**Background**

A competition team of one driver and two mechanics enters events for 30 lb combat robots. It needs a radio-controlled robot with a vertical spinning blade and lifting arms, to grab an opponent and feed it to the blade. The team's emblem is a heart, and the blade should show it. The maker builds two robots a year.

**Goals**

- Lift one opponent of the same class, 13.6 kg.
- Get back on its wheels after landing on its back.
- Drive at 3.5 m/s or more.
- Fight a full 3 minute match on one charge.
- Change the battery in the pits within 10 minutes, with hand tools.

**Constraints**

- Class limit: 13.61 kg, ready to fight.
- Width: 480 mm at most, for the team's transport crate.
- Event limit on the weapon's tip speed: 125 m/s, also on a fresh charge.
- Outside the arena, blade and arms must both be locked. The lock goes in before power is switched on, and comes out in one move.
- Power is cut from outside with a key. Loss of the radio signal stops every drive.
- Supply: 22.2 V nominal, to suit the team's chargers. Radio: 2.4 GHz.
- Environment: indoor arena with a steel floor, flying debris, and repeated heavy blows from the robot's own weapon and from others.
- Cost: 5,000 dollars a robot, with bought parts and shop time.
- The maker is a general job shop. It welds, folds and cuts sheet, prints plastics, turns, mills and routes. It buys castings, mouldings, gears, heat treatment, coatings and circuit boards from local suppliers.

**Design reasoning**

## What the fight asks of it

Three load cases size most pieces.

- **Hit.** I assume 12.5 kN between blade and opponent, to be tested. On a 13.5 kg robot that is 12,500 / 13.5 = 926 m/s², and everything inside feels it.
- **Lift.** The opponent lies 394 mm from the arm shaft: 13.6 × 9.81 × 0.394 = 53 N m. With the arms' own weight it is about 55 N m.
- **Push.** One side's tyres slip at 66 N × 0.9 × 0.032 m = 1.9 N m. Its gearmotor gives the wheels 2.4 N m continuously.

Mass decides nearly every thickness.

## Where blade, arms and wheels go

| Choice | Taken | Alternative | Why it loses |
|---|---|---|---|
| Blade | one tooth, balanced by two lobes | two-toothed bar | At 4.3 m/s and 104 rev/s one tooth bites up to 42 mm deep, two only 21 mm |
| Arm drive | gearmotor under the cover, chains up to the shaft | gearmotor on the shaft | 55 N m against its rated 30, and its 52 mm case would stand above the deck |
| Wheel drive | one gearmotor a side inboard, belts to both wheels | gearmotors outboard, in line with the wheels | 2 × (144.5 to the rail's face + 60 motor + 25 tyre + 21.5 pod wall) = 502 mm, over the crate's 480 |
| Blade supports | one plate with the frame rails | bolted on | 12.5 kN × 68 mm = 850 N m; with screws 100 mm apart that is 8.5 kN on the end one, and an M5 of grade 8.8 yields at 9 kN |

A drive gearmotor inboard on a wheel's own axis fails too. It is 36 mm across, the axis is 31.75 mm up, and the belly is at 18 mm. The belts raise it to 53 mm.

The result is a 57 mm centre channel for blade, weapon motor and chains, with a bay on each side for motors and electrics. The wheels sit in pods outside. The arms stand at 84 mm each side of the centre, and their lowered forks reach 61 mm ahead of the tooth.

## Blade, 5.6 mm off the floor

The axle is 158 mm up and the tip radius 152.4 mm. The motor turns 560 rpm/V. Driven directly, the tooth would reach 198 m/s at 22.2 V. A 2:1 belt gives 6,216 rpm and 99 m/s, or 113 m/s on a fresh pack at 25.2 V. I take a V-belt because it slips on a hit and spares the motor; a toothed belt would pass the shock on.

The belt pulley is also the hub. Three 6004 bearings carry 3 × 5 = 15 kN static, against the 12.5 kN hit. That holds only if they share it evenly, so it is to be tested. They turn on a fixed 20 mm axle, which clamps both uprights. Each upright has a solid column from axle to floor, sized to take the whole hit alone. I estimate 100 MPa in it, still to be tested.

When the nose dips 5.7 degrees, a nylon skid under each inner rail lands first, with the tooth still 2.7 mm up.

## Arms that lift as one

Each arm is a rigid bolted zigzag. A welded shaft and a crossbar join the two, and the crossbar passes the blade's circle with 22 mm to spare.

The gearmotor's 180:1 and the chains' 30/12 make 450:1. That gives 68 N m continuous and 107 N m at the current limit, for the 55 N m needed. The gearbox carries 55 / 2.5 = 22 N m of its rated 30. Its clutch slips at 48 N m, or 120 N m on the arms.

At that slip each of two chains pulls 120 / 0.0304 / 2 = 2.0 kN, of the 4.8 kN that break it. A single chain would pull 3.9 kN. The bearing beside each pinion bears 2.4 kN static. The shaft journal, 15 mm with a 10 mm bore, sees 113 MPa in shear, or 226 MPa if one fork takes everything.

If one fork catches at its tip, the arm's upper link bends with 82 N m at the outer bolts of the root plates. Over the 1,020 mm³ left between its bolt holes that is 80 MPa, of about 100 that the laminate takes. The margin is thin and is to be tested.

The shaft lies in open bronze saddles. Shims under them take up chain wear.

## One pin for two locks

A red pin goes through the left upright into one of six windows in the blade. Its long handle lies 7 mm above the lowered left arm, so both arms are held as well. If the arms push up until their clutch slips, the handle takes 120 / 0.211 = 569 N, 43 mm out from the upright. That bends the 12 mm pin with 24 N m, or 144 MPa, of about 240 at yield. One pull frees everything.

## Materials and processes for two robots a year

At this volume tooling is out. A mould for the pods would cost more than the robot, so they are printed. The cost aim also decides for phenolic laminate instead of woven carbon. One pattern each of front plate, cover and hatch serves both sides, turned over.

| Pieces | Material | Process | What it asks of the shape |
|---|---|---|---|
| Rails, bulkheads | aluminium 6061-T6 | milled from plate | pockets with 5 mm corners, windows with 4 mm; edge threads in a jig |
| Blade, front, root, horn and fork plates | wear steel 450 HB | laser | flat; only the blade's seat is bored |
| V-belt pulleys, hub cap, spacers, braces, lock pin | aluminium 6061-T6 | turned | seats in one chucking |
| Axle, arm shaft | 42CrMo4 | turned | the arm shaft's shoulders locate the pieces welded to it |
| Crossbar, large sprockets | 42CrMo4 | sawn; laser | preheated for welding |
| Wheel studs | aluminium 7075-T6 | turned | press seat left uncoated |
| Chain guards, nut retainers, hatches | aluminium 6061-T6 | laser | flat |
| Arm links, floor, covers | phenolic laminate | routed | flat |
| Rear wall | HDPE | routed | an aluminium one would screen the aerial inside it |
| Pods, skids, wheel cores, drive pulleys, cradle, duct, board tray, plug holder, lead liner | PA12 | powder printed | bearing and bush seats are bored or reamed afterwards |
| Tyres, battery pads | rubber, foam | cut | flat |
| Saddles, shims | phosphor bronze, stainless steel | milled, laser | square, so they can't turn |

Motors, gearboxes, belts, chains, bearings, controllers, battery and plugs are bought, and a supplier makes the FR4 power board.

## Power and leads

I estimate 50 A on average: 50 × 22.2 × 0.05 h = 55 Wh, from a 67 Wh pack. The four controllers' limits add up to 100 + 26 + 30 + 30 = 186 A, behind a 125 A fuse that passes short peaks. A key turns the main switch through the rear wall. The receiver's failsafe stops all four motors.

The arms carry no wires. The harness lies on the floor panel and crosses the channel under a printed duct, clear of belt and chains.

A pack that breaks loose can burn. In a full hit it pushes on the cradle's rear wall with 0.46 × 926 = 426 N, 24 mm out from the rail that holds the cradle: 10.2 N m. A bare 2.5 mm wall would see 158 MPa, and printed PA12 takes about 45. So two ribs, 5 mm thick and 10 mm deep, run round the rear wall and along the side. Over the 365 mm³ of wall and ribs the load is 28 MPa.

The weapon motor's plug, its holder and half its leads weigh some 50 g. They pull with 46 N, 21 mm out from the rail: 0.96 N m. The holder's foot is 6 mm thick, and over the 33 mm³ left beside its screw hole that is 29 MPa. At 3 mm it would be 117 MPa.

## Building it and getting back in

1. Build the channel on the left inner rail, then add right rail, cradle and bulkheads.
2. Lower the rotor in, push the axle through, tighten and lock it.
3. Screw on each outer rail with its motor, wheels and pod, built on the bench.
4. Fit floor and rear wall from below, with the wired electrics.
5. Add battery, covers, hatches and front plates.
6. Lay the welded arm shaft in its saddles, close the chains and bolt on the arms.

For a battery change the arms must first be raised, because the right one lies over the pack. Then seven screws free the right cover, and a strap lifts the pack out. While the arms are up, the pin locks only the blade. With the battery and four motors unplugged, floor and rear wall come off with the harness. The right drive motor's plug lies between the cradle's two deep ribs, with some 3 mm free above and below, so it takes bent-nosed pliers.

## Verdict on each target

| Target | Verdict |
|---|---|
| 13.61 kg | To be tested: 13.5 kg estimated, so each robot is weighed |
| Width 480 mm | Met: 435 mm |
| Tip speed 125 m/s | Met: 113 m/s on a fresh charge, and 124 m/s if the motor runs 10% fast |
| Lift 13.6 kg | Missed standing free. The arm drive has the torque, but the rear wheels lift at an estimated 5.5 kg, and on its skids the robot bears about 8 kg |
| Self-righting | To be tested. 107 N m would hold the robot's 132 N at 0.8 m, so torque isn't the limit |
| 3.5 m/s | To be tested: 4.3 m/s unloaded |
| 3 minute match | To be tested: 55 of 67 Wh |
| Battery in 10 minutes | To be tested, with the time to raise the arms. Open if a flat pack or dead drive leaves them down: a way to raise them by hand, with the blade locked, must be worked out |
| Blade and arms locked, one move | Met with the arms lowered; missed during a battery change, when they are up |
| Key switch | Met |
| Stop on signal loss | To be tested on each robot |
| 22.2 V, 2.4 GHz | Met |
| Heart | Met: the lobes and tooth draw it |
| Grab and feed the blade | To be tested: at axle height the load on the forks is 10 mm inside the tooth's reach |
| Blows and debris | To be tested. By simple sums a full hit puts 28 MPa on the battery cradle's rear wall and 29 MPa on the foot of the weapon plug's holder, of about 45 |
| 5,000 dollars | Not costed: bought parts and shop time must be added up before any piece is made. Served by printed pods, laminate, shared patterns and no tooling |

The lifting shortfall remains. A foot under the load would stand well ahead of the front plates, and there is no mass left for it. In a match the robot lifts one end of an opponent, taken deep on the forks.

Other weak spots are the skids, only 3 mm off the floor, which may catch on a seam, and the blade bearings, sealed only by their shields. The skids' blunt noses need a ramp that still lands before the tooth, and the bearings rubber seals (6004-2RS, the same size); the model has neither yet. The arms have no end stops: the driver stops them, and the clutch slips if he is late.

The model that follows has neither of the points below yet. Before any piece is made, 1 must be in it and the team must have answered 2.

1. Change the lock so that it also holds the arms when they are raised for a battery change, and still comes out in one move. The driver must raise them in the arena, before it goes in, because the blade is free while they move. For arms left down by a flat pack or dead drive, the change must also let them be raised by hand with the blade locked. The change has 13.61 − 13.5 = 0.11 kg to spend.
2. Ask the team: is lifting one end of an opponent enough, or which pieces should give up mass for a foot?

design.py (build123d, millimetres) builds the pieces and their assembly, and ends with product, the parts list, where each made piece names the folder of its shop programs. Its other words: bodies: what moves as one, the first standing still; joins: how the copies of a body hold; joints: a tree, each at 0 in the pose drawn; loose: taken away before the rest moves; couples: gears, screws, belts and cables; rolls: how it runs on the floor; cables: drawn only; order: each copy with the way it comes from, and how far; show: about six seconds of the product at work; along: threaded on before the wire is fixed; in_place: wound, tied or threaded where it sits; yearly: how many are made in a year; spec: the ratings, loads, sizes and flows of such a product; drives: what moves each axis; tools: tool points with their payload. Part 1 of 3:

FILE: design.py
"""A 30 lb combat robot: heart-shaped vertical spinner, two lifting arms, four wheels.

z is up, the front is -y, the robot's left is +x. Every axis is parallel to x.
"""
import math
from functools import cache

from build123d import *


# ---------------------------------------------------------------- stock and screws
HALF_INCH, THREE_EIGHTHS, THREE_SIXTEENTHS, GAUGE_11, GAUGE_12 = 12.7, 9.53, 4.76, 3.04, 2.66
PITCH = {3: 0.5, 4: 0.7, 5: 0.8, 6: 1, 8: 1.25, 10: 1.5, 20: 1.5}
TAP_DRILL = {3: 2.5, 4: 3.3, 5: 4.2, 6: 5, 8: 6.8, 10: 8.5}
CLEAR = {3: 3.4, 4: 4.5, 5: 5.5, 6: 6.6}
TAP_RUN_OUT = 3  # pitches of drilled hole under a blind thread
LEAD_IN = 0.5  # chamfer on bores, spigots and turned edges
PRINT_PLAY, PILOT = 0.3, 2.3  # round what a printed piece takes, and its holes for tapping screws
SHIM, LARGE_WASHER, WASHER = (15, 21, 1), (4.3, 12, 1), (4.3, 9, 0.8)  # DIN 988, ISO 7093, ISO 7089
INSERT, TIP_INSERT = (5, 6.4, 9.5), (6, 8, 12.7)  # thread, hole and length of the heat-set inserts
PRESS = 0.04  # bushes, inserts and studs are this much over their seats

# ---------------------------------------------------------------- frame
BELLY, DECK = 18, 90  # lower and upper edge of the rails
CHANNEL = 28.5  # half the width of the weapon channel
RAIL_T, OUTER_T, BULKHEAD_T, PLATE_T, COVER_T = HALF_INCH, THREE_EIGHTHS, HALF_INCH, THREE_SIXTEENTHS, 4
BAY_IN, BAY_OUT = CHANNEL + RAIL_T, 135
SIDE = BAY_OUT + OUTER_T
INNER_MID, OUTER_MID, BULKHEAD_MID = CHANNEL + RAIL_T / 2, BAY_OUT + OUTER_T / 2, PLATE_T + BULKHEAD_T / 2
RAIL_FRONT, RAIL_REAR, REAR = PLATE_T + BULKHEAD_T, 310, 322
WEB, STOUT_WEB, POCKET_R = 1.5, 3, 5  # floors and corners of the lightening pockets
RELIEF_AT, RELIEF_D = (RAIL_FRONT - 2, DECK - 1.8), 7  # in the corner that takes the bulkhead
REAR_SCREW_Z, REAR_POCKET_DEPTH = (34, 70), 7
WALL_END, WALL_FACE = 146.5, RAIL_REAR + REAR_POCKET_DEPTH  # ends of bulkheads and rear wall, and the floor of its pockets
FLOOR_T, FLOOR_NOTCH = 2, 96  # the floor is open under the blade
FLOOR_INNER_Y, FLOOR_OUTER_Y, FLOOR_FRONT_X = (135, 246), (91, 215, 298), (70, 105)
SKID_Z, SKID_NOSE, SKID_Y, SKID_SEAT = 3, 7, (40, 82), 12  # a runner under each inner rail; the nose lands on them at 5.7 degrees, with the tooth 2.7 off the floor
SKID = [(SKID_NOSE, SKID_Z, 3), (55, SKID_Z, 20), (90, 8, 2), (90, BELLY - FLOOR_T), (SKID_NOSE, BELLY - FLOOR_T)]
BRACES, BRACE_D, BRACE_SCREW, BRACE_THREAD = [(183, 82), (153, 38)], 14, 6, 14
CONDUIT_Y, CONDUIT_ROOM, CONDUIT_WALL, CONDUIT_R = 158.5, (29, 6), 1.5, 3.5  # covers the harness on the floor, in notches of the inner rails
CONDUIT_W, CONDUIT_H, CONDUIT_EAR = CONDUIT_ROOM[0] + 2 * CONDUIT_WALL, CONDUIT_ROOM[1] + CONDUIT_WALL, 19

# ---------------------------------------------------------------- front plates, covers and pods
ARMOUR_X, ARMOUR_Z = (53.5, 87.7, 121.9), (33, 75)
ARMOUR_HOLES = [(x, z) for x in ARMOUR_X for z in ARMOUR_Z]
ARMOUR_SCREWS = [(ARMOUR_X[0], ARMOUR_Z[0]), (ARMOUR_X[1], ARMOUR_Z[1]), (ARMOUR_X[2], ARMOUR_Z[0])]
FRONT_SCREW_X, FRONT_SCREW_Z = (36, OUTER_MID), (26, 47, 68)  # the small holes give a key its way to the bulkhead screws
FRONT_SCREWS = [(x, z) for x in FRONT_SCREW_X for z in FRONT_SCREW_Z]
BULKHEAD_BORE, BULKHEAD_SINK, BULKHEAD_THREAD = 9.5, 5.5, 10.5
TIP_SCREW = (205.5, 29)
FRONT_PLATE = [(21.5, 11.5, 14), (115, 11.5, 60), (148, 8, 60), (197, 8, 30), (216.5, 17, 8), (216.5, 43, 12), (203, 59, 20), (157, 91.5, 15),
               (98, 101, 2), (97, 92, 2), (70, 92, 2), (68, 114.5, 2), (21.5, 80.5, 3)]
COVER_EDGE, COVER_REAR = 145.5, 312
COVER_OUTER_Y, COVER_INNER_Y, COVER_FRONT_X = (33, 91, 275), (150, 219), FLOOR_FRONT_X
COVER_SCREWS = [*((OUTER_MID, y) for y in COVER_OUTER_Y), *((INNER_MID, y) for y in COVER_INNER_Y), *((x, BULKHEAD_MID) for x in COVER_FRONT_X)]
VENTS = [(125 - 16 * k, 306) for k in range(5)]
COVER = [(BAY_IN + 0.3, PLATE_T + 0.3, 2), (COVER_EDGE, PLATE_T + 0.3, 12), (COVER_EDGE, 137, 3), (132.5, 147.2, 7), (132.5, 219.8, 8), (COVER_EDGE, 227, 3),
         (COVER_EDGE, COVER_REAR, 10), (BAY_IN + 0.3, COVER_REAR, 2), (BAY_IN + 0.3, 228, 3.5), (CHANNEL, 228, 5), (CHANNEL, 141, 5), (BAY_IN + 0.3, 135, 4)]
HATCH_T = GAUGE_11
HATCH = [(133.5, 148, 6), (195.5, 100, 8), (195.5, 245, 7), (180, 245, 8), (133.5, 219, 7)]
HATCH_RAIL_Y, HATCH_POD = (151, 212), [(188.5, 116 + 60 * k) for k in range(3)]
HATCH_SCREWS = [*((OUTER_MID, y) for y in HATCH_RAIL_Y), *HATCH_POD]
POD = [(SIDE, 16), (190, 16), (200, 8), (212, 8, 3), (217.5, 39, 3), (183, DECK, 3), (SIDE, DECK)]
POD_WALL = 3.5
POD_ROOM = [(SIDE, 19), (191, 19), (201, 11.5), (209, 11.5), (213.7, 38.2), (181.1, DECK - POD_WALL), (SIDE, DECK - POD_WALL)]
POD_TURRET = [(SIDE, 138.5), (196.5, 98.5, 9), (196.5, 246, 8), (180, 246), (SIDE, 226)]  # upright walls under the hatch
POD_MOUTH = [(SIDE, 148), (182, 122, 5), (182, 232, 5), (SIDE, 214)]
SCOOP_AT, SCOOP_SKEW, SCOOP_SILL, SCOOP_RUN = (184, 104), 12.5, 60, 28  # the sloped face behind the front wheel
SCOOP_CHEEK, SCOOP_CORNER, SCOOP_FOOT = SIDE + 4, 134, 87  # it is hollowed along the hatch, and leaves a cheek on the rail
RIM_BLEND, REAR_BLEND = 2, 2.5
WELL_R, WELL_X, WELL_REAR, BELT_ARCH = 34.5, 196, 66, (176, 63)
POD_SCREWS = [(100, 46), (217, 47), (298, 80)]  # a key reaches them in the open bay
POD_BOSS = 13

# ---------------------------------------------------------------- blade
AXLE_AT, AXLE_D, BOSS_R = (19, 158), 20, 33.5
UPRIGHT_FRONT, UPRIGHT_FOOT = 6, 126
UPRIGHT_POCKET = [(44, 96, 5), (108, 96, 5), (70, 138, 5), (44, 138, 5)]  # on the blade's side, behind a solid column from axle to floor
BLADE_T, TIP_R, BLADE_POSE = HALF_INCH, 152.4, 55
LOBE_AT, LOBE_R, NOTCH_R = (-51, 44), 47.5, 5
TOOTH_HALF_ANGLE, NECK_START, NECK_WAIST = 10.3, (113, 23.2), (131, 19)
SPIGOT_D, SPIGOT_PLAY, HUB_CIRCLE, HUB_CLOCK, HUB_HOLE, HUB_BORE, HUB_SINK = 52, 0.04, 34, 28.5, 6.2, 12, 6.5
PULLEY_T, PULLEY_PITCH_D, MOTOR_PITCH_D, BELT_X = 16, 96, 48, -15
PULLEY_FACE = BLADE_T / 2 + PULLEY_T
PULLEY_POCKET, PULLEY_POCKET_DEPTH, PULLEY_POCKET_CIRCLE = 11, 13, 32.5  # lighten it from the blade's side
V_DATUM, V_HEIGHT, V_PITCH_LINE, V_DEPTH, V_LENGTH = 8.5, 6, 2.5, 9.5, 672  # Z section, ISO 4184
BLADE_V, MOTOR_V, RIM_BEVEL = 38, 34, 1  # the groove angles of ISO 4183 for these diameters
BEARING_D, BEARING_W, BEARING_RACE, BEARINGS, BEARING_PRESS = 42, 12, 27, 3, 0.02  # 6004-2Z C3 in an N7 seat, bored to 0.01; lip and cap shut them in
STACK = BEARINGS * BEARING_W / 2
HUB_L = PULLEY_FACE + STACK
LIP_D, CAP_D, CAP_T, CAP_BOSS, CAP_LIP, CAP_SCALLOP = 37, 82, 9, 57, 3, 24
END_PLAY = 0.4  # under the cap, so that it clamps the thinnest plate
CAP_DEPTH = STACK + END_PLAY - BLADE_T / 2
STACK_PLAY = 0.2  # the rotor slides in between the uprights, and the nut then draws them onto it
SPACER_D, SPACER_BORE, SPACER_L, SPACER_LEAD = 26, AXLE_D + 0.1, CHANNEL - STACK - STACK_PLAY / 2, LEAD_IN  # its ends bear the pull of the nut
SPACER_PILOT, PILOT_FROM, PILOT_TO = LIP_D - 1, 0.8, 3.3  # a collar in the hub's lip carries each spacer until the axle is through
NUT_FLATS, NUT_HEX, NUT_H = 30, 11, 16  # low lock nut, M20 x 1.5, drawn up to 60 N m and on until the retainers fit
AXLE_PLAY, AXLE_HEAD, AXLE_THREAD, AXLE_POINT, AXLE_BORE, AXLE_BORE_DEPTH = 0.02, 8, 19, 1.2, 12, 95  # a g6 slip fit in the bearings
AXLE_LENGTH = 2 * BAY_IN + NUT_H - 1
RETAINER_T, RETAINER_R, RETAINER_LOBE, RETAINER_CIRCLE, RETAINER_CLOCK = THREE_SIXTEENTHS, 22, 7, 24.8, 86.5
# Between matches one red pin goes through the left upright into the blade; its handle lies over the lowered left arm, and so locks both arms too
LOCK_CIRCLE, LOCK_WINDOW, LOCK_SEAT, LOCK_EAR = 40, (26, 16), 12.2, 12
LOCK_D, LOCK_REACH, LOCK_TIP, LOCK_POINT, LOCK_HANDLE, LOCK_HANDLE_L, LOCK_OUT = 12, BAY_IN + 5, 3, 4.5, 16, 72, 110
LOCK_RING, LOCK_GROOVE, GRIP_FLOOR, GRIP_GROOVES = (9.5, 1.5), (9.7, 2.15), 14, [LOCK_HANDLE_L - 5 * k for k in (1, 2, 3)]  # an O-ring, squeezed by a sixth, keeps it in
MOTOR_Z, MOTOR_D, MOTOR_BASE, MOTOR_L, MOTOR_SCREWS = 59, 56, 7, 34.5, 15
MOTOR_STUB, MOTOR_STUB_L, BELL_SCREWS, MOTOR_PULLEY_BORE, MOTOR_PULLEY_SINK = 10, 8, 11, 8, 5
MOTOR_PULLEY_T = PULLEY_FACE + CHANNEL - MOTOR_L
BLADE_GROOVE, MOTOR_GROOVE = PULLEY_FACE + BELT_X, CHANNEL - MOTOR_L - BELT_X  # from each pulley's first face
MOTOR_SLOT_W, MOTOR_IN, MOTOR_OUT = 4.763, 4, 6  # the motor slides in to take the belt and out to tighten it
MOTOR_SLIDE = MOTOR_IN + MOTOR_OUT
MOTOR_LEADS, LEAD_SLOT, LINER_WALL = 22.5, (27, 12), 0.8  # the leads leave its base this far from the axis, and slide with it

# ---------------------------------------------------------------- arms: u runs along the first link, v up from it
PIVOT_AT, ARM_POSE, ARM_RANGE = (269.5, 119.5), 51, (-48.7, 135)
TOWER = [(RAIL_REAR, 100, 3), (290, PIVOT_AT[1], 5), (251.5, PIVOT_AT[1], 5), (235, DECK, 8)]
ARM_X, LINK_T, LINK_W, CHEEK_T = 84, HALF_INCH, 25.4, GAUGE_12
ARM_IN, ARM_OUT = ARM_X - LINK_T / 2 - CHEEK_T, ARM_X + LINK_T / 2 + CHEEK_T
ROOT_PLAY, LINK_LEAD = 0.2, 1  # the welded root plates stand this much wider than the link, whose end is chamfered
ROOT_IN, ROOT_OUT = ARM_IN - ROOT_PLAY / 2, ARM_OUT + ROOT_PLAY / 2
BOLT_ROW, BOLT_STEP, BOLT_HOLE = 5.5, 17, 5.3
ROOT_U, HORN_U, LINK_START = 140.5, 259, 133
ELBOW, BEND, LINK_END = (298.6, 3), -76, 7.5
FORK_S = 7 * BOLT_STEP  # from the elbow's bolts to the fork's
SHAFT_D, JOURNAL_D, SPROCKET_SEAT, SHAFT_MID_D, SHAFT_BORE = 14, 15, 17, 18, 10  # root plates and sprockets are welded against its shoulders
CROSSBAR_AT, CROSSBAR_D, CROSSBAR_WALL = (72.5, 6), 12.7, 1.6
ROOT_R, ROOT_PLATE = 10, [(0, -10), (164, -11, 4), (164, 10.5, 4), (135, 10.5, 60), (75, 16.5, 25), (55, 12.5, 60), (0, 8)]
HORN_PLATE = [(253, 11, 4), (253, -11, 6), (298, -11.8, 20), (314, -8.8, 5), (300.5, 41, 14), (315.6, 75.2, 0.6), (313.6, 76, 0.6), (283.5, 57, 12), (286.5, 11, 5)]
FORK_PLATE = [(-14.5, 11.5, 5), (5.5, 16.5, 5), (12, 7.5, 8), (108, -17.5, 3.5), (107.5, -10, 1), (131.5, -25), (-7, -16.2, 6)]  # about its bolts
BUSH_W, BUSH_LOW, BUSH_HORN, BUSH_FLANGE, BUSH_FLANGE_T, BUSH_PLAY = 20, 10.5, 3, 2.5, 2, 0.2  # square bronze saddle, with play for the welded shaft
BUSH_L, BUSH_SHIM, NOTCH_RELIEF = BUSH_FLANGE_T + RAIL_T - 0.05, 0.46, 4.6
TAKE_UP = 2  # further shims under the saddles lift the shaft by up to this, and take up 1.4% of stretch in the chains
GUARD_T, GUARD_R, GUARD_RIM, GUARD_HUB, GUARD_SPOKE, GUARD_SPOKES = THREE_SIXTEENTHS, 34.5, 4, 12, 4.5, (62, 118)
JOURNAL_START, WELD_PLAY = CHANNEL - BUSH_FLANGE_T - 0.15, 0.2
GUARD_SCREWS = [(-17, -8.5), (17, -8.5)]
GUARD_FOOT = [(-23, -16.5, 5), (23, -16.5, 5), (23, 2, 6), (44, 19), (44, 44), (-44, 44), (-44, 19), (-23, 2, 6)]
GUARD_WINDOW_FLOOR = [(0, -9), (40, 22.5), (40, 44), (-40, 44), (-40, 22.5)]
CHAIN_X, CHAIN_PITCH, CHAIN_LINKS, ROLLER_D = 14, 6.35, 44, 3.3  # 04C-1 of ISO 606, with heavy plates
CHAIN_SLACK = 0.3
ARM_TEETH, SPROCKET_T, SPROCKET_HOLES, SPROCKET_RING = 30, GAUGE_12, (11, 7), 19
PINION_TEETH, PINION_NECK, PINION_HUB, PINION_L, PINION_SCREW, PINION_BACK = 12, 17.5, 21, 13, 8, 13  # two teeth to a flat of the shaft, so both chains are in step
HEX, HEX_PLAY = HALF_INCH, 0.05  # the arm gearbox's shaft
HEX_BEARING = dict(race=19, seat=28.575, width=7.94, flange=31.1, t=1.57)  # FR8 with a hexagon bore, one in each rail: they take the chains' pull
HEX_SEAT = HEX_BEARING["seat"] - BEARING_PRESS  # N7, bored to 0.01; the pinions' hubs face the bearings and keep them in
ARM_GEARBOX = dict(d=52, length=58, pilot=HEX_BEARING["seat"], circle=21, screw=5, clock=0)
HEX_REACH = RAIL_T + 2 * CHANNEL + 7

# ---------------------------------------------------------------- drive
WHEEL_D, TYRE_T, FRONT_WHEEL_Y = 63.5, 25, 41.5
WHEEL_Z = WHEEL_D / 2
CORE_D, CORE_SPLINES, SPLINE_D = 36, 6, 9
BELT_PITCH, BELT_W, BELT_TEETH, BELT_SLOPE = 5, 15, 72, 10  # HTD 5M
BELT_BACK, BELT_LAND = 1.168, 0.572
WHEEL_TEETH, DRIVE_TEETH, LANE_W, FLANGE_T, FLANGE_OVER = 25, 20, 17, 1.5, 2.7
STUD_D, STUD_PLAY, STUD_BORE, STUD_HEAD, STUD_HEAD_H, STUD_POINT = 15, 0.06, 9, 18, 1.5, 1.2  # pressed through the outer rail at the belt's own centres
STUD_SEAT, STUD_SOCKET = SIDE + SHIM[2], 7  # its far end lies in a socket of the pod
STUD_L = WELL_X + STUD_SOCKET - 0.5 - BAY_OUT
WHEEL_BUSH = (STUD_D, 17, 12, 23, 1)  # bore, seat, length, flange and its thickness; shim and pod keep the bushes in
CORE_L = 47.5
CORE_IN = (STUD_SEAT + WELL_X - CORE_L) / 2
LANE_AT = FLANGE_T + LANE_W / 2
FRONT_LANE, REAR_LANE = CORE_IN + LANE_AT, CORE_IN + CORE_L - LANE_AT
DRIVE_GEARBOX = dict(d=36, length=28, pilot=20, circle=14, screw=4, clock=45)
OUTPUT_D, KEY_W, KEY_SEAT, KEY_TOP, DRIVE_KEY, DRIVE_KEY_AT = 12, 4, 3.5, 7.8, 25, 30  # DIN 6885
TAIL_BEARING, TAIL_AT, TAIL_BOSS = (OUTPUT_D, 14.9, 21, 5), 193.5, 28  # 6801 in the pod carries the far end of the shaft: bore, inner ring, seat, width
DRIVE_REACH, DRIVE_PULLEY_IN = TAIL_AT + TAIL_BEARING[3] - BAY_OUT, SIDE + 2.7
CAN_D, CAN_L, SOCKET_AT, SOCKET_REACH = 35, 32, 8, 28  # the gearmotors' closed cans, and the plugs in them

# ---------------------------------------------------------------- electrics
BATTERY, CRADLE_WALL, CRADLE_FLOOR, CRADLE_H = (42, 106, 54), 2.5, 1.5, 62
PAD_W, PAD_L, PAD_T, SIDE_PAD_H, SIDE_PAD_T, FOAM_GAP, PAD_Y = 38, 42, 12, 44, 4.5, 3, 31.5  # foam on all six sides, squeezed by a third; it is drawn at its free thickness
CRADLE_W, CRADLE_L = BATTERY[0] + 2 * FOAM_GAP, BATTERY[1] + 2 * FOAM_GAP
BATTERY_AT = (-BAY_IN - CRADLE_W / 2, RAIL_FRONT + CRADLE_WALL + CRADLE_L / 2)
BATTERY_Z, BATTERY_LEAD, STRAP_W, STRAP_T = (BELLY + CRADLE_FLOOR + DECK - BATTERY[2]) / 2, 76, 20, 1
CRADLE_SCREWS, CRADLE_LUG, CRADLE_RIBS, CRADLE_RIB = [(140, 36), (140, 70)], 5, (18, CRADLE_H - 1.5), (7.5, 3)
CRADLE_HOOPS, CRADLE_HOOP = (27, 44), (10, 5)  # ribs along the side and round the rear wall, between the screws: they take the pack's push in a hit
CRADLE_PLUGS, PLUG_D, PLUG_L = [(-ARMOUR_X[0], ARMOUR_Z[1]), (-ARMOUR_X[1], ARMOUR_Z[0])], 8, 8  # they stop the two spare holes before the pack
BIG_ESC, SMALL_ESC = (38, 62, 20), (26, 45, 12)
WEAPON_ESC_AT, ARM_ESC_AT, DRIVE_ESC_AT = (62, 81), (BAY_IN + ARM_GEARBOX["length"] + SOCKET_AT, 197.5), (113, 74.5)
ESC_EAR = 8  # the tapped holes lie this far inside each end
RECEIVER, RECEIVER_AT = (22, 35, 12), (62, 218)
BOARD, BOARD_AT, BOARD_T, BOARD_LIFT = (80, 64), (-88, 250), 2, 6
BOARD_Z = BELLY + BOARD_LIFT
BOARD_SCREWS, BOARD_HOLE, BOARD_POSTS = [(x, y) for x in (-35, 35) for y in (-7, 27)], 3.2, [(-21.5, -28), (19, -28), (-6, 7)]
# plug: width, depth, height when mated, pin pitch, pin diameter; all stand upright, and are pulled from above
XT30, XT150, QS8, XH2 = (10.2, 5.2, 20, 5, 1.6), (20, 10, 36, 10, 6), (27, 13, 38, 13.5, 6), (7.4, 5.8, 10, 2.5, 0.8)
MR30, MOTOR_PLUG = (13.4, 5.2), (30, 10, 48)  # three-pole plugs of the motors
POWER_LEAD, LEAD_GAP = {XT30: 2.8, XT150: 5, QS8: 6.2}, 0.3  # 16, 10 and 8 AWG
OUTLET_Y, PIN_PLAY = -25, 0.2
OUTLETS = {"right drive": (-29, XT30), "weapon": (-9, XT150), "left drive": (11, XT30), "arms": (28, XT30)}
INLET_AT, RADIO_PLUG_AT, LAMP_PLUG_AT, FUSE_PAD, SWITCH_PAD, PAD_HOLE = (12, 7), (35, 3), (35, 16), (18, 23.5), (-22, 23.5), 5.2
SWITCH, FUSE, WALL_UNIT_Z, STUD_Z, TERMINAL_DEPTH = (34, 20, 44), (18, 20, 44), 60, 14, 4
SWITCH_X, FUSE_X, LAMP_AT = BOARD_AT[0] + SWITCH_PAD[0], BOARD_AT[0] + FUSE_PAD[0], (BOARD_AT[0] + LAMP_PLUG_AT[0], 50)
SWITCH_KEY, LAMP_D, LAMP_L, LAMP_PITCH = 12, 8, 18, 0.75
AERIAL_AT, AERIAL_D, AERIAL_L, CLIP_T, CLIP_ARM = (RECEIVER_AT[0] + 10, 80), 3, 50, 1.2, 9.5
AERIAL_Y, CLIP_SCREW = WALL_FACE - CLIP_T - AERIAL_D / 2, (AERIAL_AT[0] + 36, AERIAL_AT[1] - CLIP_ARM)
HOLDER_AT, HOLDER_WALL, HOLDER_FOOT, HOLDER_SCREW = (82, DECK - MOTOR_PLUG[1] / 2 - 0.5), 2, 6, 13.5


# ---------------------------------------------------------------- geometry of the drives
def centre_distance(r1, r2, arc1, arc2, length):
    """Between two wheels, for a loop of that length; arc is the loop's length for one whole turn on a wheel."""
    c = length / 2
    for _ in range(40):
        a = math.asin((r1 - r2) / c)
        c += (length - 2 * c * math.cos(a) - arc1 * (0.5 + a / math.pi) - arc2 * (0.5 - a / math.pi)) / 2
    return c


def polar(r, degrees):
    return r * math.cos(math.radians(degrees)), r * math.sin(math.radians(degrees))


def around(at, r, count, start):
    return [(at[0] + polar(r, start + 360 * k / count)[0], at[1] + polar(r, start + 360 * k / count)[1]) for k in range(count)]


def shifted(points, by):
    return [(x + by[0], y + by[1]) for x, y in points]


def heading(a, b):
    return math.degrees(math.atan2(b[1] - a[1], b[0] - a[0]))


def chain_radius(teeth):
    return CHAIN_PITCH / 2 / math.sin(math.pi / teeth)


def belt_radius(teeth):
    return teeth * BELT_PITCH / 2 / math.pi


V_SPAN = centre_distance(PULLEY_PITCH_D / 2, MOTOR_PITCH_D / 2, math.pi * PULLEY_PITCH_D, math.pi * MOTOR_PITCH_D, V_LENGTH)
MOTOR_AT = (AXLE_AT[0] + math.sqrt(V_SPAN ** 2 - (AXLE_AT[1] - MOTOR_Z) ** 2), MOTOR_Z)
BELT_WAY = heading(AXLE_AT, MOTOR_AT)
CHAIN_SPAN = centre_distance(chain_radius(ARM_TEETH), chain_radius(PINION_TEETH), ARM_TEETH * CHAIN_PITCH, PINION_TEETH * CHAIN_PITCH, CHAIN_LINKS * CHAIN_PITCH - CHAIN_SLACK)
PINION_AT = (PIVOT_AT[0] + PINION_BACK, PIVOT_AT[1] - math.sqrt(CHAIN_SPAN ** 2 - PINION_BACK ** 2))
BELT_SPAN = centre_distance(belt_radius(WHEEL_TEETH), belt_radius(DRIVE_TEETH), WHEEL_TEETH * BELT_PITCH, DRIVE_TEETH * BELT_PITCH, BELT_TEETH * BELT_PITCH)
FRONT_WHEEL = (FRONT_WHEEL_Y, WHEEL_Z)
DRIVE_AT = (FRONT_WHEEL_Y + polar(BELT_SPAN, BELT_SLOPE)[0], WHEEL_Z + polar(BELT_SPAN, BELT_SLOPE)[1])
REAR_WHEEL = (2 * DRIVE_AT[0] - FRONT_WHEEL_Y, WHEEL_Z)
RETAINER_SCREWS = around(AXLE_AT, RETAINER_CIRCLE, 3, 180 - RETAINER_CLOCK)
RETAINER_HOLES = around(AXLE_AT, RETAINER_CIRCLE, 6, 180 - RETAINER_CLOCK)
HEAD_RETAINER_HOLES = around(AXLE_AT, RETAINER_CIRCLE, 9, 180 - RETAINER_CLOCK)  # the axle locks every 20 degrees
TOWER_HOLES = [(PIVOT_AT[0] + y, PIVOT_AT[1] + z) for y, z in GUARD_SCREWS]
MOTOR_HOLES, MOTOR_PULLEY_HOLES = around(MOTOR_AT, MOTOR_SCREWS, 4, BELT_WAY + 45), around((0, 0), BELL_SCREWS, 4, 0)
MOTOR_LEADS_AT = around(MOTOR_AT, MOTOR_LEADS, 1, BELT_WAY - 90)[0]
LEAD_SLOT_AT, *MOTOR_SLOTS = shifted([MOTOR_LEADS_AT, *MOTOR_HOLES], polar(MOTOR_SLIDE / 2 - MOTOR_IN, BELT_WAY))
ARM_GEARBOX_HOLES = around(PINION_AT, ARM_GEARBOX["circle"], 4, ARM_GEARBOX["clock"])
DRIVE_GEARBOX_HOLES = around(DRIVE_AT, DRIVE_GEARBOX["circle"], 4, DRIVE_GEARBOX["clock"])
HUB_SUNK, HUB_TAPPED = around((0, 0), HUB_CIRCLE, 3, HUB_CLOCK + 60), around((0, 0), HUB_CIRCLE, 3, HUB_CLOCK)
PULLEY_POCKETS, CAP_SCALLOPS = around((0, 0), PULLEY_POCKET_CIRCLE, 6, HUB_CLOCK + 30), around((0, 0), CAP_D / 2, 6, HUB_CLOCK + 30)
LOCK_AT = around(AXLE_AT, LOCK_CIRCLE, 1, BLADE_POSE - HUB_CLOCK - 30)[0]
NOTCH_FLOOR = PIVOT_AT[1] - BUSH_LOW - BUSH_SHIM
NOTCH_RELIEFS = [(PIVOT_AT[0] + way * (BUSH_W / 2 - 1.6), NOTCH_FLOOR + 1.6) for way in (1, -1)]
UP, DOWN = (Align.CENTER, Align.CENTER, Align.MIN), (Align.CENTER, Align.CENTER, Align.MAX)


# ---------------------------------------------------------------- shared features
def outline(corners):
    """A closed outline; a corner's third number is its radius."""
    with BuildSketch() as sketch:
        Polygon(*[c[:2] for c in corners], align=None)
        for x, y, r in (c for c in corners if len(c) == 3):
            fillet(sketch.vertices().sort_by_distance((x, y, 0))[0], r)
    return sketch.sketch


def turned(corners):
    """Half a section, as (radius, height), to be revolved about z."""
    return Plane.XZ * outline(corners)


def hexagon(flats, z=0):
    with BuildSketch(Plane.XY.offset(z)) as sketch:
        RegularPolygon(flats / 2, 6, major_radius=False)
    return sketch.sketch


def nearest(builder, *places):
    return [builder.vertices().sort_by_distance((*p, 0))[0] for p in places]


def blind_threads(holes):
    """Cuts blind tapped holes, each as (mouth, way in, size, depth of thread)."""
    for at, way, size, depth in holes:
        with Locations(Plane(at, z_dir=way)):
            Cylinder(size / 2, depth, align=UP, mode=Mode.SUBTRACT)
            Cylinder(TAP_DRILL[size] / 2, depth + TAP_RUN_OUT * PITCH[size], align=UP, mode=Mode.SUBTRACT)


def through(places, d):
    with Locations(*places):
        Hole(d / 2)


def seats(bores, t):
    """Through bores in a plate of thickness t, each as (place, diameter), with a lead-in on both faces."""
    for at, d in bores:
        with Locations(Plane((*at, t), z_dir=(0, 0, 1)), Plane((*at, 0), z_dir=(0, 0, -1))):
            CounterSinkHole(d / 2, d / 2 + LEAD_IN, counter_sink_angle=90)


def bolt_rows(start, count):
    return [(start + k * BOLT_STEP, v) for k in range(count) for v in (-BOLT_ROW, BOLT_ROW)]


def bent(points, origin=ELBOW):
    """From the second link's frame to the arm's."""
    c, s = polar(1, BEND)
    return [(origin[0] + x * c - y * s, origin[1] + x * s + y * c) for x, y in points]


def rounded_pocket(*corners, r=POCKET_R):
    return [(*c, r) for c in corners]


def box_pocket(y0, y1, z0, z1):
    return rounded_pocket((y0, z0), (y1, z0), (y1, z1), (y0, z1))


# ---------------------------------------------------------------- frame pieces; a rail lies with x along the robot's y, y along its z
STOUT_POCKETS = [rounded_pocket((48, 85), (48, 72), (36, 60), (36, 34), (46, 34), (46, 23), (77, 23), (77, 85)), box_pocket(87, 129, 23, 85),
                 box_pocket(248, 302, 91, 102)]  # under upright and saddle; the left rail's open to its bay, the right rail's away from the battery
LIGHT_POCKETS = {
    1: [rounded_pocket((136, 48), (164, 48), (164, 32), (191, 32), (191, 73), (174, 73), (174, 85), (156, 85), (156, 73), (136, 73)),
        rounded_pocket((243, 86), (243, 32), (255, 32), (255, 58), (275, 68), (275, 86))],
    -1: [rounded_pocket((146, 48), (164, 48), (164, 32), (181, 32), (181, 22), (240, 22), (240, 32), (256, 32), (256, 60), (275, 76), (295, 76), (295, 86), (225, 86), (225, 73),
                        (213, 73), (213, 85), (192, 85), (192, 73), (174, 73), (174, 85), (156, 85), (156, 73), (146, 73))]}
OUTER_POCKETS = [rounded_pocket((38, 86), (38, 46), (56, 46), (56, 22), (85.5, 22), (85.5, 86)),
                 rounded_pocket((96.5, 86), (96.5, 54), (107, 54), (107, 22), (158, 22), (158, 34), (144, 34), (144, 86)),
                 rounded_pocket((169, 22), (206.5, 22), (206.5, 86), (157, 86), (157, 73), (182, 73), (182, 34), (169, 34)),
                 rounded_pocket((224, 86), (224, 22), (271, 22), (271, 46), (292, 46), (292, 73), (269.5, 73), (269.5, 86))]


def rail_threads(t, top, bottom):
    """The tapped holes in a rail's edges."""
    return [*(((y, DECK, t / 2), (0, -1, 0), 5, 10) for y in top), *(((y, BELLY, t / 2), (0, 1, 0), 4, 8) for y in bottom),
            *(((RAIL_REAR, z, t / 2), (-1, 0, 0), 4, 9) for z in REAR_SCREW_Z)]


def inner_rail_threads(hand):
    across = RAIL_T / 2 + hand * (FRONT_SCREW_X[0] - INNER_MID)
    return rail_threads(RAIL_T, COVER_INNER_Y, SKID_Y + FLOOR_INNER_Y) + [((RAIL_FRONT, z, across), (1, 0, 0), 5, BULKHEAD_THREAD) for z in FRONT_SCREW_Z]


INNER_SEATS = [(AXLE_AT, AXLE_D), (PINION_AT, HEX_SEAT)]


def inner_rail_blank(hand):
    """Channel wall, weapon upright and arm tower in one plate; the upright's foot stands on the bulkhead."""
    reach = math.dist(AXLE_AT, (UPRIGHT_FOOT, DECK))
    y, z = polar(BOSS_R, heading(AXLE_AT, (UPRIGHT_FOOT, DECK)) + math.degrees(math.acos(BOSS_R / reach)))
    with BuildSketch() as blank:
        add(outline([(RAIL_FRONT, BELLY), (RAIL_REAR, BELLY), *TOWER, (UPRIGHT_FOOT, DECK, 8), (AXLE_AT[0] + y, AXLE_AT[1] + z), (UPRIGHT_FRONT, AXLE_AT[1]),
                     (UPRIGHT_FRONT, DECK), (RAIL_FRONT, DECK)]))
        with Locations(AXLE_AT):
            Circle(BOSS_R)
        fillet(nearest(blank, (UPRIGHT_FRONT, AXLE_AT[1] - BOSS_R)), 6)
        if hand > 0:  # an ear round the lock pin
            with Locations(LOCK_AT):
                Circle(LOCK_EAR)
            fillet([v for v in blank.vertices() if abs(math.dist((v.X, v.Y), LOCK_AT) - LOCK_EAR) < 0.01 and abs(v.Y - LOCK_AT[1]) > 0.01], 8)
        with Locations((CONDUIT_Y, BELLY)):
            RectangleRounded(CONDUIT_W + 2 * PRINT_PLAY, 2 * (CONDUIT_H + PRINT_PLAY), CONDUIT_R, mode=Mode.SUBTRACT)
        with Locations(PIVOT_AT):
            Rectangle(BUSH_W, 2 * (BUSH_LOW + BUSH_SHIM), mode=Mode.SUBTRACT)
    return blank.sketch


def lead_slot():
    with BuildSketch() as slot, Locations(LEAD_SLOT_AT):
        SlotOverall(*LEAD_SLOT, rotation=BELT_WAY)
    return slot.sketch


def inner_rail_m5(hand):
    return (HEAD_RETAINER_HOLES if hand > 0 else RETAINER_HOLES) + TOWER_HOLES


HOLDER_HOLE = (HOLDER_AT[0], HOLDER_AT[1] - HOLDER_SCREW)


def inner_rail(hand):
    with BuildPart() as rail:
        extrude(inner_rail_blank(hand), RAIL_T)
        for pockets, web in ((STOUT_POCKETS, STOUT_WEB), (LIGHT_POCKETS[hand], WEB)):
            for corners in pockets:
                extrude(Plane.XY.offset(RAIL_T) * outline(corners), web - RAIL_T, mode=Mode.SUBTRACT)
        extrude(Plane.XY.offset(0 if hand > 0 else RAIL_T) * outline(UPRIGHT_POCKET), hand * (RAIL_T - STOUT_WEB), mode=Mode.SUBTRACT)
        seats(INNER_SEATS, RAIL_T)
        through(inner_rail_m5(hand), 5)
        through(ARM_GEARBOX_HOLES, CLEAR[5])  # in the right rail they give a key its way
        through(BRACES, CLEAR[BRACE_SCREW])
        through([RELIEF_AT], RELIEF_D)
        through(NOTCH_RELIEFS, NOTCH_RELIEF)
        if hand > 0:
            with BuildSketch(), Locations(*MOTOR_SLOTS):
                SlotCenterToCenter(MOTOR_SLIDE, MOTOR_SLOT_W, rotation=BELT_WAY)
            extrude(amount=RAIL_T, mode=Mode.SUBTRACT)
            through([HOLDER_HOLE], 4)
            extrude(lead_slot(), RAIL_T, mode=Mode.SUBTRACT)
            seats([(LOCK_AT, LOCK_SEAT)], RAIL_T)
        else:
            through(CRADLE_SCREWS, 4)
        blind_threads(inner_rail_threads(hand))
    return rail.part


def make_left_inner_rail():
    return inner_rail(1)


def make_right_inner_rail():
    return inner_rail(-1)


OUTER_RAIL = [(RAIL_FRONT, BELLY), (RAIL_REAR, BELLY), (RAIL_REAR, DECK), (RAIL_FRONT, DECK)]
OUTER_THREADS = rail_threads(OUTER_T, COVER_OUTER_Y + HATCH_RAIL_Y, FLOOR_OUTER_Y) + [((RAIL_FRONT, z, OUTER_T / 2), (1, 0, 0), 5, BULKHEAD_THREAD) for z in FRONT_SCREW_Z]
OUTER_SEATS = [(DRIVE_AT, DRIVE_GEARBOX["pilot"]), (FRONT_WHEEL, STUD_D), (REAR_WHEEL, STUD_D)]


def outer_rail(hand):
    bay = 0 if hand > 0 else OUTER_T
    with BuildPart() as rail:
        extrude(outline(OUTER_RAIL), OUTER_T)
        for corners in OUTER_POCKETS:
            extrude(Plane.XY.offset(bay) * outline(corners), hand * (OUTER_T - WEB), mode=Mode.SUBTRACT)
        seats(OUTER_SEATS, OUTER_T)
        through(DRIVE_GEARBOX_HOLES, CLEAR[4])
        through(POD_SCREWS, CLEAR[5])
        blind_threads(OUTER_THREADS)
    return rail.part


def make_left_outer_rail():
    return outer_rail(1)


def make_right_outer_rail():
    return outer_rail(-1)


def handed(points, hand):
    return [(hand * p[0], *p[1:]) for p in points]


BULKHEAD = [(CHANNEL, BELLY), (WALL_END, BELLY), (WALL_END, DECK), (CHANNEL, DECK)]
BULKHEAD_WINDOW = rounded_pocket((44, 42), (63, 42), (63, 31), (78, 31), (78, 42), (97, 42), (97, 31), (112, 31), (112, 42), (131, 42), (131, 66), (112, 66), (112, 75), (97, 75), (97, 66),
                                 (78, 66), (78, 75), (63, 75), (63, 66), (44, 66), r=4)


def bulkhead_threads(hand):
    return [((hand * x, z, BULKHEAD_T / 2), (0, way, 0), size, depth) for x in COVER_FRONT_X for z, way, size, depth in ((DECK, -1, 5, 10), (BELLY, 1, 4, 8))]


def bulkhead(hand):
    """Lies with its front face up."""
    with BuildPart() as wall:
        extrude(outline(handed(BULKHEAD, hand)), BULKHEAD_T)
        extrude(outline(handed(BULKHEAD_WINDOW, hand)), BULKHEAD_T, mode=Mode.SUBTRACT)
        through(handed(ARMOUR_HOLES, hand), 10)
        with Locations(Plane.XY.offset(BULKHEAD_T)), Locations(*handed(FRONT_SCREWS, hand)):
            CounterBoreHole(CLEAR[5] / 2, BULKHEAD_BORE / 2, BULKHEAD_SINK)
        blind_threads(bulkhead_threads(hand))
    return wall.part


def make_left_bulkhead():
    return bulkhead(1)


def make_right_bulkhead():
    return bulkhead(-1)


REAR_WALL = rounded_pocket((-WALL_END, BELLY), (WALL_END, BELLY), (WALL_END, DECK), (-WALL_END, DECK), r=2)
REAR_SCREWS = [(hand * x, z) for hand in (1, -1) for x in (INNER_MID, OUTER_MID) for z in REAR_SCREW_Z]
REAR_POCKETS = [box_pocket(x0, x1, 24, 84) for x0, x1 in ((-132, -43), (-26, 26), (43, 132))]
WALL_UNIT_SCREWS = [(x, WALL_UNIT_Z + z) for x in (SWITCH_X, FUSE_X) for z in (-STUD_Z, STUD_Z)]
WALL_FOOT_SCREWS, PILOT_DEPTH = [(hand * INNER_MID, (RAIL_REAR + REAR) / 2) for hand in (1, -1)], 9  # it stands on the floor, and comes off with it


def make_rear_wall():
    with BuildPart() as wall:
        extrude(outline(REAR_WALL), REAR - RAIL_REAR)
        for corners in REAR_POCKETS:
            extrude(Plane.XY.offset(REAR - RAIL_REAR) * outline(corners), -REAR_POCKET_DEPTH, mode=Mode.SUBTRACT)
        through(REAR_SCREWS + WALL_UNIT_SCREWS + [CLIP_SCREW], CLEAR[4])
        through([LAMP_AT], LAMP_D + 0.2)
        through([(SWITCH_X, WALL_UNIT_Z)], SWITCH_KEY)
        with Locations(*[Plane((x, BELLY, REAR - y), z_dir=(0, 1, 0)) for x, y in WALL_FOOT_SCREWS]):
            Cylinder(PILOT / 2, PILOT_DEPTH, align=UP, mode=Mode.SUBTRACT)
    return wall.part


def esc_screws(at, size):
    return [(at[0], at[1] + way * (size[1] / 2 - ESC_EAR)) for way in (-1, 1)]


FLOOR_SCREWS = [(hand * x, y) for hand in (1, -1) for x, places in ((INNER_MID, FLOOR_INNER_Y), (OUTER_MID, FLOOR_OUTER_Y), *((x, [BULKHEAD_MID]) for x in FLOOR_FRONT_X)) for y in places]
SKID_SCREWS = [(hand * INNER_MID, y) for hand in (1, -1) for y in SKID_Y]
DRIVE_ESCS = [DRIVE_ESC_AT, (-DRIVE_ESC_AT[0], DRIVE_ESC_AT[1])]
ESC_SCREWS = esc_screws(WEAPON_ESC_AT, BIG_ESC) + [p for at in (ARM_ESC_AT, *DRIVE_ESCS) for p in esc_screws(at, SMALL_ESC)]
CONDUIT_SCREWS = [(0, way * CONDUIT_EAR) for way in (1, -1)]
TRAY_SCREWS = shifted(CONDUIT_SCREWS, (0, CONDUIT_Y)) + WALL_FOOT_SCREWS
UNIT_SCREWS = ESC_SCREWS + TRAY_SCREWS + shifted(BOARD_SCREWS, BOARD_AT)


def floor_outline():
    half = [(CHANNEL, FLOOR_NOTCH, 6), (CHANNEL, PLATE_T, 1), (SIDE, PLATE_T, 2), (SIDE, REAR, 3)]
    return outline(half + handed(half, -1)[::-1])


def make_floor():
    with BuildPart() as floor:
        extrude(floor_outline(), FLOOR_T)
        through(FLOOR_SCREWS + SKID_SCREWS, CLEAR[4])
        through(UNIT_SCREWS, CLEAR[3])
    return floor.part


def make_skid():
    """Keeps the blade off the ground when a load or a hit dips the nose."""
    with BuildPart() as skid:
        extrude(Plane.YZ * outline(SKID), RAIL_T / 2, both=True)
        with Locations(*[Plane((0, y, SKID_Z), z_dir=(0, 0, -1)) for y in SKID_Y]):
            CounterBoreHole(CLEAR[4] / 2, 4.1, SKID_SEAT - SKID_Z)
    return skid.part


def make_brace():
    with BuildPart() as brace:
        Cylinder(BRACE_D / 2, 2 * CHANNEL, align=UP)
        chamfer(brace.edges().filter_by(GeomType.CIRCLE), LEAD_IN)
        blind_threads([((0, 0, CHANNEL - way * CHANNEL), (0, 0, way), BRACE_SCREW, BRACE_THREAD) for way in (1, -1)])
    return brace.part


def make_conduit():
    """Open below: it is laid over the harness on the bench."""
    with BuildPart() as duct:
        with BuildSketch(Plane.YZ):
            RectangleRounded(CONDUIT_W, 2 * CONDUIT_H, CONDUIT_R)
        extrude(amount=BAY_IN, both=True)
        split(bisect_by=Plane.XY)
        with Locations(*CONDUIT_SCREWS):
            Cylinder(4, PILOT_DEPTH, align=UP)
            Cylinder(PILOT / 2, PILOT_DEPTH, align=UP, mode=Mode.SUBTRACT)
        with BuildSketch(Plane.YZ):
            RectangleRounded(CONDUIT_ROOM[0], 2 * CONDUIT_ROOM[1], CONDUIT_R - CONDUIT_WALL)
        extrude(amount=BAY_IN, both=True, mode=Mode.SUBTRACT)
    return duct.part


# ---------------------------------------------------------------- armour
def make_front_plate():
    with BuildPart() as plate:
        extrude(outline(FRONT_PLATE), PLATE_T)
        through(ARMOUR_HOLES, 10.5)
        through(FRONT_SCREWS + [TIP_SCREW], CLEAR[6])
    return plate.part


def make_cover():
    with BuildPart() as cover:
        extrude(outline(COVER), COVER_T)
        through(COVER_SCREWS + VENTS, CLEAR[5])
    return cover.part


def make_hatch():
    with BuildPart() as hatch:
        extrude(outline(HATCH), HATCH_T)
        through(HATCH_SCREWS, CLEAR[5])
    return hatch.part


def scoop(inset=0):
    """What is cut from the pod over the front wheel; with an inset, the wall that stays behind it."""
    slope = SCOOP_RUN / (DECK - SCOOP_SILL)
    foot, sill = inset * 1.4 - SCOOP_RUN, SCOOP_SILL - inset
    along = Plane((*SCOOP_AT, 0), x_dir=(*polar(1, 90 - SCOOP_SKEW), 0), z_dir=(*polar(1, -SCOOP_SKEW), 0))
    with BuildPart() as cut:
        extrude(along * outline([(-140, sill), (foot - slope * inset, sill, 10), (foot + slope * (DECK + 10 - SCOOP_SILL), DECK + 10), (-140, DECK + 10)]), 80, both=True)
    return cut.part


def scoop_facet(inset=0):
    corner = Vector(*SCOOP_AT, DECK)
    facet = Plane(corner, z_dir=(Vector(SCOOP_CHEEK, SCOOP_CORNER, DECK) - corner).cross(Vector(SCOOP_CHEEK, SCOOP_FOOT, SCOOP_SILL + 1) - corner))
    with BuildPart() as hollow:
        with Locations((SCOOP_CHEEK - 2 * inset, SCOOP_FOOT - 5, SCOOP_SILL + 2 - inset)):
            Box(45, 70, 38, align=Align.MIN)
        split(bisect_by=facet.offset(-inset))
    return hollow.part

@cache
def pod_room():
    with BuildPart() as room:
        extrude(Plane.XZ.offset(POD_WALL - REAR) * outline(POD_ROOM), REAR - 2 * POD_WALL - FRONT_WHEEL_Y - WELL_R)
        with BuildSketch(Plane.XY.offset(SCOOP_SILL - 10)):
            add(outline([(SIDE, 126), (196.5 - POD_WALL, 126, 3), (196.5 - POD_WALL, 230, 3), (SIDE, 230)]))
        extrude(amount=DECK - POD_WALL - SCOOP_SILL + 10)
        add([scoop(POD_WALL), scoop_facet(POD_WALL)], mode=Mode.SUBTRACT)
        with BuildSketch(Plane.YZ.offset(SIDE)), Locations(*POD_SCREWS):
            Circle(POD_BOSS / 2)
        extrude(amount=80, mode=Mode.SUBTRACT)
        with BuildSketch(Plane.YZ.offset(WELL_X)), Locations(REAR_WHEEL):
            Circle(STUD_D / 2 + 2 * POD_WALL)
        extrude(amount=30, mode=Mode.SUBTRACT)
        with BuildSketch(Plane.YZ.offset(TAIL_AT)), Locations(DRIVE_AT):
            Circle(TAIL_BOSS / 2)
        extrude(amount=30, mode=Mode.SUBTRACT)
        with BuildSketch(Plane.XY.offset(DECK)), Locations(*HATCH_POD):
            Circle(POD_BOSS / 2)
        extrude(amount=-INSERT[2] - 2.5, mode=Mode.SUBTRACT)
    return room.part


@cache
def make_left_pod():
    with BuildPart() as pod:
        extrude(Plane.XZ.offset(-PLATE_T) * outline(POD), -(REAR - PLATE_T))
        fillet([edge for edge in pod.edges().group_by(Axis.Y)[-1] if edge.center().X > POD[2][0] or (edge.center().X > SIDE and edge.center().Z > SCOOP_SILL)], REAR_BLEND)
        add(scoop(), mode=Mode.SUBTRACT)
        rim = [edge for edge in pod.edges(Select.LAST) if edge.bounding_box().min.X > SIDE + 1 or edge.center().Z > DECK - 0.1]
        fillet([edge for edge in rim if PLATE_T + 1 < edge.center().Y < SCOOP_CORNER], RIM_BLEND)
        extrude(Plane.XY.offset(DECK) * outline(POD_TURRET), SCOOP_SILL - DECK)
        add(scoop_facet(), mode=Mode.SUBTRACT)
        add(pod_room(), mode=Mode.SUBTRACT)
        extrude(Plane.XY.offset(DECK) * outline(POD_MOUTH), -POD_WALL - 1, mode=Mode.SUBTRACT)
        # wheel wells: the front one is open above and to the front plate
        extrude(outline([(SIDE, PLATE_T), (WELL_X, PLATE_T), (WELL_X, WELL_REAR, 7), (BELT_ARCH[0], WELL_REAR + 2, 5), (BELT_ARCH[0], 100), (SIDE, 100)]), BELT_ARCH[1], mode=Mode.SUBTRACT)
        with BuildSketch(Plane.YZ.offset(SIDE)), Locations(FRONT_WHEEL, REAR_WHEEL):
            Circle(WELL_R)
        extrude(amount=WELL_X - SIDE, mode=Mode.SUBTRACT)
        with BuildSketch(Plane.YZ.offset(SIDE)), Locations((REAR_WHEEL[0] - WELL_R, BELLY)):
            Rectangle(WELL_R, 12)
        extrude(amount=WELL_X - SIDE, mode=Mode.SUBTRACT)
        with BuildSketch(Plane.YZ.offset(SIDE)), Locations(POD_SCREWS[0]):
            Circle(POD_BOSS / 2)
        extrude(amount=BELT_ARCH[0] - SIDE)
        # the outer wall carries the ends of the wheel studs and of the drive shaft
        with BuildSketch(Plane.YZ.offset(WELL_X)), Locations(FRONT_WHEEL, REAR_WHEEL):
            Circle((STUD_D + PRINT_PLAY) / 2)
        extrude(amount=STUD_SOCKET, mode=Mode.SUBTRACT)
        with Locations(Plane((TAIL_AT, *DRIVE_AT), z_dir=(-1, 0, 0))):
            CounterBoreHole(TAIL_BEARING[2] / 2 - 2, (TAIL_BEARING[2] - PRESS) / 2, TAIL_BEARING[3], TAIL_BEARING[3] + 0.6)
        with Locations((WALL_END + PRINT_PLAY, RAIL_REAR - PRINT_PLAY, 0)):
            Box(10, 20, DECK + 1, align=(Align.MAX, Align.MIN, Align.MIN), mode=Mode.SUBTRACT)
        with Locations(*[Plane((SIDE, y, z), z_dir=(-1, 0, 0)) for y, z in POD_SCREWS], *[(x, y, DECK) for x, y in HATCH_POD]):
            Cylinder(INSERT[1] / 2, INSERT[2] + 1, align=DOWN, mode=Mode.SUBTRACT)
        with Locations(Plane((TIP_SCREW[0], PLATE_T, TIP_SCREW[1]), z_dir=(0, -1, 0))):
            Cylinder(TIP_INSERT[1] / 2, TIP_INSERT[2] + 1, align=DOWN, mode=Mode.SUBTRACT)
    return pod.part


def make_right_pod():
    with BuildPart() as pod:
        add(make_left_pod())
        mirror(about=Plane.YZ, mode=Mode.REPLACE)
    return pod.part


# ---------------------------------------------------------------- weapon
def blade_outline():
    """x runs to the tooth, which has an edge for each sense of turning. The lobes balance it; the rotor is trued on knife edges to 75 g mm (G16), by grinding their rim."""
    flip = lambda p: (p[0], -p[1])
    lobe = lambda degrees: (LOBE_AT[0] + polar(LOBE_R, degrees)[0], LOBE_AT[1] + polar(LOBE_R, degrees)[1])
    tangent = lobe(heading(LOBE_AT, NECK_START) + math.degrees(math.acos(LOBE_R / math.dist(LOBE_AT, NECK_START))))
    notch, tip = (LOBE_AT[0] - math.sqrt(LOBE_R ** 2 - LOBE_AT[1] ** 2), 0), polar(TIP_R, TOOTH_HALF_ANGLE)
    with BuildSketch() as heart:
        with BuildLine():
            for side in (lambda p: p, flip):
                ThreePointArc(notch, side(lobe(150)), side(tangent))
                Line(side(tangent), side(NECK_START))
                ThreePointArc(side(NECK_START), side(NECK_WAIST), side(tip))
            ThreePointArc(tip, (TIP_R, 0), flip(tip))
        make_face()
        fillet(nearest(heart, notch), NOTCH_R)
        with PolarLocations(LOCK_CIRCLE, 6, HUB_CLOCK + 30):  # for the lock pin, behind the pulley
            SlotOverall(*LOCK_WINDOW, rotation=90, mode=Mode.SUBTRACT)
    return heart.sketch


def make_blade():
    with BuildPart() as blade:
        extrude(blade_outline(), BLADE_T)
        seats([((0, 0), SPIGOT_D)], BLADE_T)
        through(HUB_SUNK + HUB_TAPPED, HUB_HOLE)
    return blade.part


def v_groove(pitch_d, middle, angle, depth=V_DEPTH):
    """The corners of a Z-section groove, from its lower side to its upper."""
    top, slope = pitch_d / 2 + V_PITCH_LINE, math.tan(math.radians(angle / 2))
    half, floor = V_DATUM / 2 + V_PITCH_LINE * slope, V_DATUM / 2 - (depth - V_PITCH_LINE) * slope
    return [(top, middle - half), (top - depth, middle - floor), (top - depth, middle + floor), (top, middle + half)]


def blade_pulley_section():
    """Outside and bore, each from the spigot's end."""
    rim, spigot, seat, lip = PULLEY_PITCH_D / 2 + V_PITCH_LINE, (SPIGOT_D - SPIGOT_PLAY) / 2, (BEARING_D - BEARING_PRESS) / 2, PULLEY_FACE - STACK
    return ([(spigot - LEAD_IN, HUB_L), (spigot, HUB_L - LEAD_IN), (spigot, PULLEY_T), (rim - LEAD_IN, PULLEY_T), (rim, PULLEY_T - LEAD_IN)],
            [(seat + LEAD_IN, HUB_L), (seat, HUB_L - LEAD_IN), (seat, lip), (LIP_D / 2, lip), (LIP_D / 2, 0)])


def make_blade_pulley():
    """Pulley and bearing housing in one; z runs from its outer face through the blade."""
    outside, bore = blade_pulley_section()
    rim = outside[-1][0]
    with BuildPart() as pulley:
        revolve(turned([(rim - RIM_BEVEL, 0), (rim, RIM_BEVEL), *v_groove(PULLEY_PITCH_D, BLADE_GROOVE, BLADE_V), *outside[::-1], *bore]), Axis.Z)
        with Locations(*[Plane((x, y, 0), z_dir=(0, 0, -1)) for x, y in HUB_SUNK]):
            CounterBoreHole(CLEAR[6] / 2, HUB_BORE / 2, HUB_SINK)
        through(HUB_TAPPED, 6)
        with Locations(Plane.XY.offset(PULLEY_T)), Locations(*PULLEY_POCKETS):
            Cylinder(PULLEY_POCKET / 2, PULLEY_POCKET_DEPTH, align=DOWN, mode=Mode.SUBTRACT)
    return pulley.part


def hub_cap_section():
    """The outside from its boss, and the bore from its face on the blade."""
    rim, boss, bore, top = CAP_D / 2, CAP_BOSS / 2, SPIGOT_D / 2, CAP_DEPTH + CAP_LIP
    return ([(boss - LEAD_IN, top), (boss, top - LEAD_IN), (boss, CAP_T), (rim - LEAD_IN, CAP_T), (rim, CAP_T - LEAD_IN)],
            [(bore + LEAD_IN, 0), (bore, LEAD_IN), (bore, CAP_DEPTH), (LIP_D / 2, CAP_DEPTH), (LIP_D / 2, top)])


def make_hub_cap():
    """Clamps the blade and keeps the bearings in."""
    outside, bore = hub_cap_section()
    with BuildPart() as cap:
        revolve(turned([(CAP_D / 2 - LEAD_IN, 0), (CAP_D / 2, LEAD_IN), *outside[::-1], *bore[::-1]]), Axis.Z)
        through(HUB_SUNK, 6)
        through(HUB_TAPPED, CLEAR[6])
        through(CAP_SCALLOPS, CAP_SCALLOP)
    return cap.part


def axle_shank():
    shank = (AXLE_D - AXLE_PLAY) / 2
    return [(shank - AXLE_POINT, AXLE_LENGTH), (shank, AXLE_LENGTH - AXLE_POINT), (shank, 0)]


def make_axle():
    """z runs from under its head to the thread."""
    with BuildPart() as axle:
        revolve(turned([(0, 0), *axle_shank()[::-1], (0, AXLE_LENGTH)]), Axis.Z)
        extrude(hexagon(NUT_FLATS), -AXLE_HEAD)
        with Locations((0, 0, -AXLE_HEAD)):
            Cylinder(AXLE_BORE / 2, AXLE_BORE_DEPTH, align=UP, mode=Mode.SUBTRACT)
    return axle.part


def spacer_section():
    """The outside from the upright's end to the collar, and from the bearing's end to it."""
    body, pilot = SPACER_D / 2, SPACER_PILOT / 2
    return ([(body - SPACER_LEAD, SPACER_L), (body, SPACER_L - SPACER_LEAD), (body, PILOT_TO), (pilot, PILOT_TO)],
            [(body - 0.2, 0), (body, 0.2), (body, PILOT_FROM), (pilot - LEAD_IN, PILOT_FROM), (pilot, PILOT_FROM + LEAD_IN)])


def make_axle_spacer():
    (outer, inner), bore = spacer_section(), SPACER_BORE / 2
    with BuildPart() as spacer:
        revolve(turned([(bore, LEAD_IN), (bore + LEAD_IN, 0), *inner, *outer[::-1], (bore + LEAD_IN, SPACER_L), (bore, SPACER_L - LEAD_IN)]), Axis.Z)
    return spacer.part


def lock_pin_shank():
    return [(LOCK_TIP / 2, -LOCK_REACH), (LOCK_D / 2, LOCK_POINT - LOCK_REACH), (LOCK_D / 2, 0), (LOCK_HANDLE / 2, 0)]


def make_lock_pin():
    """z runs outward from its shoulder on the upright; its point finds the nearest window of the blade."""
    handle = LOCK_HANDLE / 2
    with BuildPart() as pin:
        revolve(turned([(0, -LOCK_REACH), *lock_pin_shank(), (handle, LOCK_HANDLE_L - LEAD_IN), (handle - LEAD_IN, LOCK_HANDLE_L), (0, LOCK_HANDLE_L)]), Axis.Z)
        for z, floor in ((-RAIL_T / 2, LOCK_GROOVE[0]), *((z, GRIP_FLOOR) for z in GRIP_GROOVES)):
            with Locations((0, 0, z)):
                add(make_ring(floor, LOCK_HANDLE, LOCK_GROOVE[1], Align.CENTER), mode=Mode.SUBTRACT)
    return pin.part
